**Background**

People who take several medicines a day lose track of which doses they have taken. They, or a carer, want to sort a week's tablets in one sitting and see at a glance what is left. Many have weak hands or poor sight. We need a weekly pill organizer for seven days of four doses, used at home. One day's doses must also come away on their own, to go in a pocket.

**Goals**

- Each of the 28 compartments has its own lid and holds at least 7.5 mL. A fingertip can sweep out the last tablet.
- A lid opens with 3 to 10 N at its edge, and swings at least 80 degrees with the whole week in place. Opening it must not lift out that day.
- No gap between a shut lid and its compartment exceeds 0.5 mm.
- One day comes out with 3 to 15 N, and goes back only the right way round.
- Day and dose can be read by sight, and the dose also in braille.

**Constraints**

- Volume: 200,000 organizers a year.
- Whole organizer, shut: at most 200 x 130 x 30 mm, and 150 g empty.
- One day, removed: at most 120 x 30 x 30 mm.
- Loads: a thumb presses a day home with up to 60 N at its middle. The full organizer may be picked up by one edge.
- Duty: each lid is opened about twice a week for five years.
- Environment: indoors, 5 to 40 °C. Surfaces that touch tablets must be safe for food contact.
- It need not be watertight or child-resistant.

# The design

**A week that comes apart by days**

Two demands pull against each other. A lid must stay shut until it is lifted with 3 to 10 N, and a day must come out with 3 to 15 N. A day's cups will weigh about 10 g, or 0.1 N, so loose cups would rise with the first lid. Each day needs a catch of its own, stronger than its lids' catches but still easy to release.

One moulding with 28 cups would be simplest, but no day could leave it. Days clipped to each other would need no tray, but taking out Wednesday would split the week in two. I choose a tray with seven separate day strips.

Within a day, the cups could stand two by two. The 30 mm pocket limit, less three walls of about 1 mm, leaves about 13 mm for each cup, too narrow for a fingertip. Four in line works: at a pitch of 26.4 mm the strip is 105.6 mm long, or 107.2 mm over its end keys. Seven strips at 25 mm make a tray 177 mm long.

The strip is 20 mm high to its rim, with 1.1 mm walls. An end cup, the smallest, averages 24.4 x 18.5 mm inside and is 18.9 mm deep: 8.5 mL, less 0.1 mL for the scoop along its front. That scoop has a 5 mm radius, so a finger can sweep a tablet up it. It leaves the front of the strip without a flat base, so the three dividers run on below it as feet.

**Twenty-eight lids without a pin**

Separate lids on pins would mean fitting 28 x 200,000 = 5.6 million lids a year. I mould the lids with the strip, on living hinges. That settles the material: polypropylene, in a clarified food-contact grade, so the tablets can be seen.

The web is 13 mm wide and 0.3 mm thick. Shut, it makes a half circle of 0.5 mm mean radius, so its land is π x 0.5 = 1.57 mm. The outer skin stretches by 0.15 / 0.5 = 30%. It yields, as a living hinge must, and the first fold is made while the strip is warm from the mould. The loop stands 0.9 mm behind the wall and clears the next strip's lip by 0.2 mm.

The rows of lids are only 1.1 mm apart, so a flat row would give a nail nothing to lift. Each lid therefore rises 1.7 mm from hinge to lip. The lip overhangs the front wall by 2.5 mm, and its underside stands 0.8 mm above the next lid's hinge edge. A raised band along the lip gives the finger an edge.

To hold the lid, the front wall runs on 1.4 mm above the rim as a crest. Two beads on it, 0.25 mm high, snap into grooves in a rib under the lid. They are low enough to be stripped from the mould without slides. The rib is moulded 0.1 mm further forward than it sits shut, so it presses on the crest. Passing the beads springs the cup's walls about 0.3 mm apart. I estimate 4 to 7 N at the lip of an inner lid and 3 to 5 N at an end lid, for friction of 0.2 to 0.4.

Side skirts close the lid's flanks and land on the dividers and end walls. The nominal gap is 0.1 mm there, just under 0.2 mm inside the back wall and about 0.3 mm beside the ends of the crest.

**Keeping a strip down while its lid comes up**

A lug in the middle of the strip's front snaps under the bar of a small staple on the tray's floor. A rib 11 mm high backs the strip; for Sunday the end wall does this. The lug reaches 0.9 mm out. Less 0.1 mm of play in front, 0.1 mm behind and about 0.1 mm of draft, the staple must give 0.6 mm. It is then at rest, so it does not creep.

The staple is 20 mm long, 1.2 mm thick and 10.5 mm high. With the floor and rib giving too, I estimate 8.2 N/mm, so 0.6 mm takes 4.9 N. The holding faces lie at 55 degrees to the way out. At a friction of 0.3 a straight pull needs 4.9 x tan(55° + 16.7°) = 15 N. Lifting at a lip tips the strip and frees it sooner, but I estimate a margin of 1.4 over opening the lid, and only 1.1 in Sunday's bay. At 50 degrees the hold would fall by about a quarter and Sunday's margin would be gone.

The tray is ABS. Polypropylene has about 1200 MPa of stiffness against 2200 MPa, so the same staple would hold little more than half as much, and the strip would rise before its lid opened.

To free a strip, a finger pushes up through one of two floor slots, 35 x 14.5 mm, one under each half. I estimate 7 to 14 N.

V-shaped keys run in grooves in the tray's long walls: one at the ledge end, two at the other. Turned round, the strip's keys stop on the rim and it stands at least 4.5 mm high.

**Two moulds without slides**

At 200,000 trays and 1.4 million strips a year, both pieces are injection moulded. The tray has 1.5 mm walls and floor, with thinner ribs and draft throughout. A blade of the mould rises through the floor to form the opening under each staple's bar. The wall bulges round the key grooves to keep its thickness. The sprue ends in a dimple under the floor, so its stub stays off the table.

The strip is moulded with its lids open at 180 degrees. Two edge gates at the outer dividers make the flows meet at the middle divider, clear of the hinges.

A ledge 7.3 mm beyond the tray's wall takes the printed day names and serves as a handle. The doses are printed 5 mm high on the flat lids, beside raised braille for MORN, NOON, EVE and BED. Nearer the lip, beside a shallow disc, each lid bears its day as two letters 4 mm high, SU to SA. Nothing is bought in as a part.

**Putting it together**

Mould both pieces, fold and snap the warm lids shut, then flame- or corona-treat the lids' tops and print, each strip for its day. Press each strip into the bay of its day from above, single key toward the ledge, until it clicks.

**Check against the brief**

- Cup volume: met, 8.4 mL in the smallest against 7.5 mL. Sweeping out the last tablet over the scoop is to be tested with users.
- Lid force: to be tested. An end lid at low friction is estimated at 3.2 N, and a catch 0.1 mm slack would drop it below 3 N. Creep of the rib's preload can do the same, so the end lids' beads must be made steeper or higher before release.
- Lid swing: met, about 91 degrees against 80, where the lid meets the lip behind. Sunday's open flat.
- Strip stays down: to be tested, Sunday's bay first. The end wall leaves that strip at least 0.17 mm of play, where the ribs leave 0.1 mm; a pad on the wall must take up the difference.
- Lid gap: about 0.3 mm nominal at worst against 0.5 mm. Whether tolerance and the lid's warp stay within the other 0.2 mm isn't shown, and has to be measured on first mouldings.
- Removal force: not shown when pushed through a slot, as the estimate reaches 14 N against 15 N; the staple's stiffness and friction have to be measured. Missed when pulled straight up by the rim, at 15 to 21 N for friction of 0.3 to 0.4. A softer hold would let Sunday's strip rise with its lid, so I ask the buyer: is the push through a slot enough as the way out?
- One way round: met by the keys, which hold a turned strip at least 4.5 mm high.
- Marking: planned in print, in the tray and out of it. The print isn't in the model yet, and the polypropylene needs a flame or corona treatment to hold it. With the doses alone, a strip taken out would no longer show its day, so each lid bears both. That makes seven prints of one moulding, to be matched to their bays. Braille is to be tested with readers: its dots stand the usual 2.5 mm apart and its letters at a 6 mm pitch, so four letters take 3 x 6 + 2.5 + 1.2 = 21.7 mm of the 25.8 mm lid. It reads from the hinge side. Dots 2.3 mm apart across and 1.7 mm down, with no wider gap between most letters, would hardly be told apart. The wider braille costs the dose's print 1.6 mm of height and leaves it 6.6 mm.
- Size: met, 117.5 x 177 x 24.5 mm against 130 x 200 x 30 mm. A removed strip is about 107 x 25 x 23 mm, against 120 x 30 x 30 mm.
- Mass: met, about 120 g against 150 g: 45 cm³ of ABS at 1.05 g/cm³ is 47 g, and seven strips add about 10 g each.
- Thumb press: to be tested. Over the middle divider the skirts bear 60 / (2 x 0.35 x 21.4) = 4 MPa, which is low, but the 0.9 mm lids will bend if pressed in their middles. That bending is still to be worked out, and the lids stiffened if it would crease them.
- Lifting by one edge: to be tested. The corner under the ledge is sharp, with an estimated 31 MPa against a yield strength of about 42 MPa, and must get a radius before release.
- Duty: 2 x 52 x 5 = 520 openings, to be tested on the webs and beads.
- Environment: the contact rule calls for a declaration of compliance for the resin grade, still to be obtained. Cold shortens hinge life, so 5 °C belongs in that test. Heat softens the catches, so lid force is to be tested at 40 °C too.

Two moulding risks remain. The steel between Saturday's staple and the end wall is only about 1 mm thick, so it needs an insert. Slight sink may show where dividers meet the walls.

design.py (build123d, millimetres) builds the pieces and their assembly, and ends with product, the parts list, where each made piece names the folder of its shop programs. Its other words: bodies: what moves as one, the first standing still; joints: a tree, each at 0 in the pose drawn; holds_by: the pair that keeps a setting, or hand, or load; stops: copies that meet at the end of a range; followers: pushed along until they touch; order: each copy with the way it comes from, and how far; show: about six seconds of the product at work; comes_out: pulls right out; limbs: a latch, tab or flap that bends as part of its piece; yearly: how many are made in a year; spec: the ratings, loads, sizes and flows of such a product.

FILE: design.py
"""Weekly pill organizer: a tray and seven day strips, each with four lids on living hinges."""
from math import pi, radians, sqrt, tan

from build123d import *


DAYS = ["Sunday", "Monday", "Tuesday", "Wednesday", "Thursday", "Friday", "Saturday"]
DOSES = ["bed", "evening", "noon", "morning"]
DAY_PITCH, CELL_PITCH = 25, 26.4
BAY_Y = [((len(DAYS) - 1) / 2 - i) * DAY_PITCH for i in range(len(DAYS))]
CELL_X = [(i - (len(DOSES) - 1) / 2) * CELL_PITCH for i in range(len(DOSES))]
DRAFT, SIDE_DRAFT, RIB_DRAFT, SHUT_OFF_DRAFT, LEAD_IN = 1, 2, 0.5, 3, 30  # degrees
SIDE_SLOPE, RIB_SLOPE, SHUT_OFF_SLOPE, LEAD_SLOPE = (tan(radians(a)) for a in (SIDE_DRAFT, RIB_DRAFT, SHUT_OFF_DRAFT, LEAD_IN))
STANDING, HANGING = (Align.CENTER, Align.CENTER, Align.MIN), (Align.CENTER, Align.CENTER, Align.MAX)

# Lid: a flat plate whose lip overhangs the front wall and carries an even grip band
LID_L, LID_W, LID_R, LIP_W, SKIRT_T = 25.8, 23.9, 1.5, 2.5, 1.1
LID_T, EDGE_R, LID_GAP = 0.9, 0.3, 0.1  # the lid lands on the rim across this gap
LID_RISE = 1.7  # from hinge to lip, so that a nail gets under the lip above the next day's lid
BAND_L, BAND_W, BAND_R, BAND_Y = 22.5, 2.1, 0.5, -10.5
DISC_D, DISC_Y = 4.6, -5.8
BAND_H, DISC_DEPTH, BEVEL = 0.3, 0.15, 45
DOT_D, DOT_PITCH, LETTER_PITCH, DOT_Y = 1.2, 2.5, 6, 8.7
DOT_H = 0.4
BRAILLE = {  # BED, EVE, NOON and MORN, read from the hinge side
    "bed":     ["......", "o.o..o", "oo.o.o"],
    "evening": ["..oo..", "o..oo.", ".o.o.o"],
    "noon":    [".o.o.o.o", "o.o.o.o.", "oo.o.ooo"],
    "morning": [".o.o.o.o", "o.ooo...", "oo.o.ooo"],
}

# Day strip
STRIP_L, STRIP_R, SCOOP_R = len(DOSES) * CELL_PITCH, 1.8, 5
STRIP_H, WALL, DIVIDER, CUP_R = 20, 1.1, 1.3, 0.8
FOOT_L, FOOT_T, GATE_W, GATE_H = 7, 0.9, 2.5, 0.8
BACK, FRONT = LID_W / 2, LIP_W - LID_W / 2
STRIP_W, STRIP_Y, LID_Z = BACK - FRONT, (BACK + FRONT) / 2, STRIP_H + LID_GAP
KEY_OUT, KEY_R, KEY_SPACING = 0.8, 0.5, 12
KEY_H = 8  # the bay has centred the strip before the keys' points reach their grooves
KEYS = [(-1, -KEY_SPACING / 2), (-1, KEY_SPACING / 2), (1, 0)]  # (end, y): the strip fits one way round only

# Living hinge: a flat web between two blended roots as moulded, a half circle once the lid is shut
HINGE_L = 13
WEB, BLEND = 0.3, 0.25
LOOP_R = (LID_GAP + LID_T) / 2
WEB_LAND = pi * LOOP_R
HINGE_Y, HINGE_Z = BACK + BLEND, STRIP_H - WEB / 2 + LOOP_R
FOLD = Axis((0, HINGE_Y + WEB_LAND / 2, HINGE_Z), (1, 0, 0))

# Catch: two beads on the front wall's crest snap into grooves of a rib under the lid.
CATCH_L, CREST_H, NIB_T = 20, 1.4, 0.75
BEAD_L, BEAD, BEAD_Z, BEAD_LAND, BEAD_PLAY = 4, 0.25, 0.6, 0.15, 0.03  # low enough to strip from the mould
PRELOAD = 0.1  # the rib is moulded so much further forward than it sits, and presses on the crest
CATCH_PLANE = Plane.YZ.shift_origin((0, FRONT + WALL, STRIP_H))

# Detent: a lug in the middle of the front wall snaps under the bar of one short staple on the tray's floor.
# It keeps the strip down while a lid is lifted; a push through a finger slot frees it.
DETENT_H, DETENT_PLAY = 8, 0.1
LUG_L, LUG_OUT, LUG_LAND = 4, 0.9, 0.4
HOLD = 55  # degrees from the way out
HOLD_SLOPE = tan(radians(HOLD))
STAPLE_L, STAPLE_T, STAPLE_H, WINDOW_L = 20, 1.2, 10.5, 5
STAPLE_Y = FRONT - DETENT_PLAY - STAPLE_T / 2

# Tray
TRAY_L, TRAY_R, LEDGE_W, LEDGE_R = 177, 3.5, 7.3, 1.2
TRAY_H, TRAY_T, FLOOR_R, PLAY = 18, 1.5, 0.4, 0.25
TRAY_W = STRIP_L + 2 * (PLAY + TRAY_T)
BULGE_OUT, BULGE_R = 1.1, 1.2
SLOT_L, SLOT_W = 35, 14.5
RIB_T, RIB_H, RIB_R = 1.1, 11, 0.4
RIB_Y = BACK - (STRIP_H - RIB_H) * SIDE_SLOPE + DETENT_PLAY - RIB_H * RIB_SLOPE  # foot of the face that backs a strip
DIMPLE_D, DIMPLE_H, STUB_D, STUB_H = 9, 0.5, 4.2, 0.45  # the sprue's stub stays clear of the table

LID_SWING, STAPLE_SWING, LIFT = 91, 5.5, 30  # in the tray a lid opens until it meets the lip behind it
CATCH_SWING, CATCH_ROOT = 1.2, 4  # the top of the front wall gives 0.1 mm to the beads, and the back wall the rest


def v_rib(reach, tip_r, height):
    """An upright rib or groove that hangs from the origin, with square flanks and a round tip that reaches so far along x."""
    side = sqrt(2) * (reach - tip_r) + 2 * tip_r
    with BuildPart() as part:
        with BuildSketch():
            RectangleRounded(side, side, tip_r, rotation=45)
        extrude(amount=-height, taper=DRAFT)
    return part.part


def key():
    """A rib for the strip's end, with a chisel point that finds its groove but stops on a plain rim."""
    with BuildPart() as part:
        add(v_rib(KEY_OUT, KEY_R, KEY_H))
        with BuildSketch(Plane.YZ):
            Polygon((0, -KEY_H), (KEY_H * LEAD_SLOPE, 0), (-KEY_H * LEAD_SLOPE, 0), align=None)
        extrude(amount=2 * KEY_OUT, both=True, mode=Mode.INTERSECT)
    return part.part


def hinge_root():
    """One end of a hinge web: flush with the face above it, and blended below and at both sides."""
    length, height = HINGE_L + 2 * BLEND, WEB + BLEND
    with BuildPart() as part:
        with Locations((0, HINGE_Y - WALL / 2, 0)):
            Box(length, WALL, height, align=HANGING)
        with Locations((0, HINGE_Y, -height)):
            Cylinder(BLEND, length, rotation=(0, 90, 0), mode=Mode.SUBTRACT)
            with GridLocations(length, 0, 2, 1):
                Cylinder(BLEND, 2 * height, mode=Mode.SUBTRACT)
    return part.part


def web(shut):
    """The thin land of one hinge, behind a cup at x = 0."""
    with BuildPart() as part:
        with BuildSketch(Plane.YZ.shift_origin((0, HINGE_Y, HINGE_Z))):
            if shut:
                Circle(LOOP_R + WEB / 2)
                Circle(LOOP_R - WEB / 2, mode=Mode.SUBTRACT)
                split(bisect_by=Plane.YZ)
            else:
                with Locations((WEB_LAND / 2, -LOOP_R)):
                    Rectangle(WEB_LAND, WEB)
        extrude(amount=HINGE_L / 2, both=True)
    return part.part


def beads(length):
    """The two beads of a cup at x = 0. They lead in at about 30 degrees and hold at 45."""
    with BuildPart() as part:
        with BuildSketch([CATCH_PLANE.offset(end * (CATCH_L - BEAD_L) / 2) for end in (-1, 1)]):
            Polygon((0, BEAD_Z), (BEAD, BEAD_Z + BEAD), (BEAD, BEAD_Z + BEAD + BEAD_LAND), (0, CREST_H), align=None)
        extrude(amount=length / 2, both=True)
    return part.part


def catch_rib():
    """The lid's half of a catch: a rib from skirt to skirt, with a lead-in and a groove for each bead."""
    crown = LID_GAP + LID_RISE
    with BuildPart() as part:
        with BuildSketch(CATCH_PLANE):
            Polygon((0, crown), (0, LID_GAP + BEAD / LEAD_SLOPE), (BEAD, LID_GAP), (NIB_T, LID_GAP),
                    (NIB_T + LID_RISE * LEAD_SLOPE, crown), align=None)
        extrude(amount=LID_L / 2 - SKIRT_T, both=True)
        add(beads(BEAD_L + 2 * PLAY), mode=Mode.SUBTRACT)
    return part.part


def lid(dose, shut):
    """The lid of a cup at x = 0, in its shut place."""
    top = Plane((0, 0, LID_Z + LID_T + LID_RISE / 2), x_dir=(1, 0, 0), z_dir=(0, LID_RISE, LID_W))
    with BuildPart() as part:
        with BuildSketch(Plane.XY.offset(LID_Z)):
            RectangleRounded(LID_L, LID_W, LID_R)
        extrude(amount=LID_T + 2 * LID_RISE)
        split(bisect_by=top, keep=Keep.BOTTOM)
        fillet(part.faces().sort_by(Axis.Z)[-1].edges(), EDGE_R)
        # The underside is hollow between two side skirts, which land on the rim
        with BuildSketch(Plane.YZ.shift_origin((0, 0, LID_Z))):
            Polygon((BACK, 0), (-BACK, LID_RISE), (-BACK, 0), align=None)
        extrude(amount=LID_L / 2 - SKIRT_T, both=True, mode=Mode.SUBTRACT)
        add([Pos(Y=BEAD_PLAY if shut else BEAD_PLAY - PRELOAD) * catch_rib(), Pos(Z=LID_Z + LID_T) * hinge_root()])
        # Grip band, shallow disc and braille
        with BuildSketch(top):
            with Locations((0, BAND_Y)):
                RectangleRounded(BAND_L, BAND_W, BAND_R)
        extrude(amount=BAND_H, taper=BEVEL)
        with BuildSketch(top):
            with Locations((0, DISC_Y)):
                Circle(DISC_D / 2)
        extrude(amount=-DISC_DEPTH, taper=BEVEL, mode=Mode.SUBTRACT)
        dome_r = (DOT_D ** 2 / 4 + DOT_H ** 2) / (2 * DOT_H)
        with Locations([top * Pos((i // 2 - (len(row) - 2) / 4) * LETTER_PITCH + (i % 2 - 0.5) * DOT_PITCH,
                                  DOT_Y - j * DOT_PITCH, DOT_H - dome_r)
                        for j, row in enumerate(BRAILLE[dose]) for i, dot in enumerate(row) if dot == "o"]):
            Sphere(dome_r, arc_size1=0, align=STANDING)
    return part.part


def detent_block(outline, length, taper):
    """A side view drawn from the front wall at the detent's height, so long there, with ends that lean in upward by the taper."""
    with BuildPart() as part:
        with BuildSketch(Plane.YZ.shift_origin((0, FRONT, DETENT_H))):
            Polygon(*outline, align=None)
        extrude(amount=length / 2, both=True)
        draft(part.faces().filter_by(Axis.X), Plane.XY.offset(DETENT_H), taper)
    return part.part


def lug():
    """The strip's half of a detent. It holds on a steep shoulder, below a flat that is drafted toward the rim."""
    rim = STRIP_H - DETENT_H
    flat = (rim - LUG_OUT / HOLD_SLOPE) * RIB_SLOPE
    return detent_block([(WALL, rim), (0, rim), (-flat, (LUG_OUT - flat) / HOLD_SLOPE), (-LUG_OUT, 0), (-LUG_OUT, -LUG_LAND),
                         (WALL, -LUG_LAND - (LUG_OUT + WALL) / LEAD_SLOPE)], LUG_L, -SHUT_OFF_DRAFT)


def window():
    """The opening that runs up through the floor between a staple's legs, and bevels the underside of its bar."""
    floor, outer = -DETENT_H - TRAY_T, -DETENT_PLAY - STAPLE_T
    lean = -floor * SHUT_OFF_SLOPE
    return detent_block([(lean, floor), (0, LUG_OUT / HOLD_SLOPE + DETENT_PLAY), (-LUG_OUT, DETENT_PLAY), (outer, DETENT_PLAY),
                         (outer - lean, floor)], WINDOW_L, SHUT_OFF_DRAFT)


def trough(inset):
    """The strip's outside, or its inside one wall further in: drafted, with a scoop along the front of the floor."""
    rim = Plane.XY.shift_origin((0, STRIP_Y, 0)).offset(STRIP_H)
    with BuildPart() as part:
        with BuildSketch(rim):
            Rectangle(STRIP_L - 2 * inset, STRIP_W - 2 * inset)
        extrude(amount=inset - STRIP_H)
        draft(part.faces().filter_by(Axis.X), rim, -DRAFT)
        draft(part.faces().filter_by(Axis.Y), rim, -SIDE_DRAFT)
        fillet(part.edges().group_by(Axis.Z)[0].sort_by(Axis.Y)[0], SCOOP_R + WALL - inset)
    return part.part


def corners(body):
    """The sharp edges of a trough below its rim."""
    levels = body.edges().group_by(Axis.Z)
    return body.edges().filter_by(Axis.X, reverse=True) - levels[-1] + levels[0].group_by(Axis.Y)[-1]


def make_day_strip(shut=True):
    """Four cups with their lids. As moulded (not shut), the lids lie open at 180 degrees."""
    with BuildPart() as cups:
        add(trough(WALL))
        with BuildSketch():
            with GridLocations(CELL_PITCH, 0, len(DOSES) - 1, 1):
                Rectangle(DIVIDER + 2 * STRIP_H * RIB_SLOPE, DAY_PITCH)
        extrude(amount=STRIP_H, taper=RIB_DRAFT, mode=Mode.SUBTRACT)
        fillet(corners(cups), CUP_R)
    with BuildPart() as part:
        add(trough(0))
        fillet(corners(part), STRIP_R)
        # The dividers run on under the scoop as feet
        with BuildSketch(Plane.XY.shift_origin((0, FRONT + WALL + FOOT_L / 2, 0))):
            with GridLocations(CELL_PITCH, 0, len(DOSES) - 1, 1):
                SlotOverall(FOOT_L, FOOT_T, rotation=90)
        extrude(amount=SCOOP_R + WALL, taper=-RIB_DRAFT)
        with Locations([(end * STRIP_L / 2, y, STRIP_H) for end, y in KEYS]):
            add(key())
        add(lug())
        # Gate tabs at the outer dividers
        with Locations([(end * CELL_PITCH, FRONT, STRIP_H) for end in (-1, 1)]):
            Box(GATE_W, 2 * LUG_OUT, GATE_H, align=HANGING)
        add(cups, mode=Mode.SUBTRACT)
        # The front wall runs on above the rim as a crest under each lid
        with BuildSketch([CATCH_PLANE.offset(x) for x in CELL_X]):
            Polygon((0, 0), (0, CREST_H), (-WALL - CREST_H * SIDE_SLOPE, CREST_H), (-WALL, 0), align=None)
        extrude(amount=CATCH_L / 2, both=True)
        # Beads, hinges and lids
        for x, dose in zip(CELL_X, DOSES):
            with Locations((x, 0, 0)):
                add([beads(BEAD_L), Pos(Z=STRIP_H) * hinge_root(), web(shut), lid(dose, shut).rotate(FOLD, 0 if shut else 180)])
    return part.part


def make_tray():
    """An open box with a day ledge and seven bays, each with a staple and two finger slots."""
    rim, floor = Plane.XY.offset(TRAY_H), Plane.XY.offset(TRAY_T)
    with BuildPart() as ribs:
        with BuildSketch(floor):
            with Locations([(0, y + STAPLE_Y) for y in BAY_Y]):
                Rectangle(STAPLE_L, STAPLE_T)
        extrude(amount=STAPLE_H, taper=RIB_DRAFT)
        fillet(ribs.edges().group_by(Axis.Z)[-1], RIB_R)
        with BuildSketch(floor):
            # A rib from wall to wall backs each strip against its staple; the end wall backs the first
            with Locations([(0, y + RIB_Y + RIB_T / 2) for y in BAY_Y[1:]]):
                Rectangle(TRAY_W, RIB_T)
        extrude(amount=RIB_H, taper=RIB_DRAFT)
        fillet(ribs.edges().group_by(Axis.Z)[-1], RIB_R)
    with BuildPart() as hollow:
        with BuildSketch(rim):
            RectangleRounded(TRAY_W - 2 * TRAY_T, TRAY_L - 2 * TRAY_T, TRAY_R - TRAY_T)
        extrude(amount=TRAY_T - TRAY_H, taper=DRAFT)
        add(ribs, mode=Mode.SUBTRACT)
        fillet(hollow.edges().group_by(Axis.Z)[0], FLOOR_R)
    with BuildPart() as part:
        with BuildSketch(rim):
            RectangleRounded(TRAY_W, TRAY_L, TRAY_R)
        extrude(amount=-TRAY_H, taper=DRAFT)
        fillet(part.edges().group_by(Axis.Z)[0], FLOOR_R + TRAY_T)
        # Day ledge
        with BuildSketch(rim):
            with Locations((TRAY_W / 2 + LEDGE_W, 0)):
                RectangleRounded(LEDGE_W + TRAY_R + LEDGE_R, TRAY_L, LEDGE_R, align=(Align.MAX, Align.CENTER))
        extrude(amount=-TRAY_T, taper=DRAFT)
        # Key grooves, round which the wall bulges
        with Locations([(end * STRIP_L / 2, bay + y, TRAY_H) for bay in BAY_Y for end, y in KEYS]):
            add(v_rib(PLAY + TRAY_T + BULGE_OUT, BULGE_R, TRAY_H - TRAY_T - FLOOR_R))
            add(v_rib(KEY_OUT + PLAY, KEY_R + PLAY, TRAY_H - 2 * TRAY_T), mode=Mode.SUBTRACT)
        add(hollow, mode=Mode.SUBTRACT)
        with Locations([(0, y, TRAY_T) for y in BAY_Y]):
            add(window(), mode=Mode.SUBTRACT)
        # Finger slots
        with BuildSketch(floor):
            with GridLocations(2 * CELL_PITCH, DAY_PITCH, 2, len(DAYS)):
                SlotOverall(SLOT_L, SLOT_W)
        extrude(amount=-TRAY_T, taper=DRAFT, mode=Mode.SUBTRACT)
        # Gate dimple and stub
        Cone(DIMPLE_D / 2, DIMPLE_D / 2 - 2 * DIMPLE_H, DIMPLE_H, align=STANDING, mode=Mode.SUBTRACT)
        with BuildSketch(Plane.XY.offset(DIMPLE_H)):
            Circle(STUB_D / 2)
        extrude(amount=-STUB_H, taper=SIDE_DRAFT)
    return part.part


if __name__ == "__main__":
    tray, day_strip = make_tray(), make_day_strip()
    assembly = Compound(children=[
        Location((0, 0, 0)) * tray,  # Tray-1
        *[Location((0, y, TRAY_T)) * day_strip for y in BAY_Y],  # Day strip
    ])

BAYS = [(day, f"Day strip-{i + 1}", y) for i, (day, y) in enumerate(zip(DAYS, BAY_Y))]
CUPS = [(f"{day} {dose}", day, strip, x, y) for day, strip, y in BAYS for dose, x in zip(DOSES, CELL_X)]
CATCHES = [{"name": f"{cup} catch", "of": strip,
            "box": [[x - CATCH_L / 2 - PLAY, FRONT - PLAY, STRIP_H - CATCH_ROOT],
                    [x + CATCH_L / 2 + PLAY, FRONT + WALL + BEAD + BEAD_PLAY / 2, STRIP_H + CREST_H + BEAD_PLAY]],
            "at": [x, y + FRONT + WALL / 2, TRAY_T + STRIP_H - CATCH_ROOT], "axis": [1, 0, 0], "range": [0, CATCH_SWING]}
           for cup, _, strip, x, y in CUPS]
# Only Sunday's lids open flat in the tray; the others do once their strip is out
LIDS = [{"name": cup, "of": strip,
         "box": [[x - CELL_PITCH / 2, -DAY_PITCH / 2, STRIP_H + LID_GAP / 2], [x + CELL_PITCH / 2, HINGE_Y + WEB_LAND, LID_Z + 3 * LID_RISE]],
         "at": [x, y + HINGE_Y, TRAY_T + HINGE_Z], "axis": [-1, 0, 0], "range": [0, 180 if day == DAYS[0] else LID_SWING]}
        for cup, day, strip, x, y in CUPS]
STAPLES = [{"name": f"{day} staple", "of": "Tray-1",
            "box": [[-STAPLE_L / 2 - PLAY, y + STAPLE_Y - STAPLE_T, TRAY_T + FLOOR_R], [STAPLE_L / 2 + PLAY, y + STAPLE_Y + STAPLE_T, TRAY_H]],
            "at": [0, y + STAPLE_Y, TRAY_T + FLOOR_R], "axis": [1, 0, 0], "range": [0, STAPLE_SWING]} for day, _, y in BAYS]
product = {
    "name": "Weekly pill organizer",
    "yearly": 200000,
    "pieces": {
        "Tray": {"folder": "tray", "material": "ABS", "finish": "#2a48b8 plastic"},
        "Day strip": {"folder": "day_strip", "material": "PP", "finish": "clear"},  # food-grade clarified copolymer
    },
    "bodies": {"tray": ["Tray-1"], **{day: [strip] for day, strip, _ in BAYS}},
    "joints": [{"name": f"lift {day}", "type": "slide", "on": "tray", "moves": day, "at": [0, y, TRAY_T], "axis": [0, 0, 1],
                "range": [0, LIFT], "comes_out": True, "holds_by": [f"{day} staple", strip]} for day, strip, y in BAYS],
    "stops": [{"joint": f"lift {day}", "at": 0, "between": [strip, "Tray-1"]} for day, strip, _ in BAYS]
             + [{"joint": cup, "at": 0, "between": [cup, strip]} for cup, _, strip, _, _ in CUPS]
             + [{"joint": f"{day} {dose}", "at": LID_SWING, "between": [f"{day} {dose}", f"{behind} {dose}"]}
                for behind, day in zip(DAYS, DAYS[1:]) for dose in DOSES],
    "limbs": CATCHES + LIDS + STAPLES,
    "followers": [{"joint": f"{day} staple", "between": [f"{day} staple", strip], "toward": -1} for day, strip, _ in BAYS],
    "order": [{"put": ["Tray-1"]}, *[{"put": [strip], "from": [0, 0, 1], "travel": LIFT} for _, strip, _ in BAYS]],
    "show": [
        {"move": {"Monday morning": LID_SWING}, "seconds": 0.8},
        {"move": {"Monday morning": 0, "Monday noon": LID_SWING}, "seconds": 0.8},
        {"move": {"Monday noon": 0, "lift Thursday": LIFT}, "seconds": 1.2},
        {"move": {f"Thursday {dose}": LID_SWING for dose in DOSES}, "seconds": 1.2},
        {"move": {f"Thursday {dose}": 0 for dose in DOSES}, "seconds": 1},
        {"move": {"lift Thursday": 0}, "seconds": 1},
    ],
    "spec": {"size": [117.5, 177, 24.5], "grams": 120,
             "loads": [{"on": "Day strip-4", "newtons": 60, "way": [0, 0, -1], "at": [0, 0, TRAY_T + STRIP_H]}]},  # a thumb presses a strip home
}
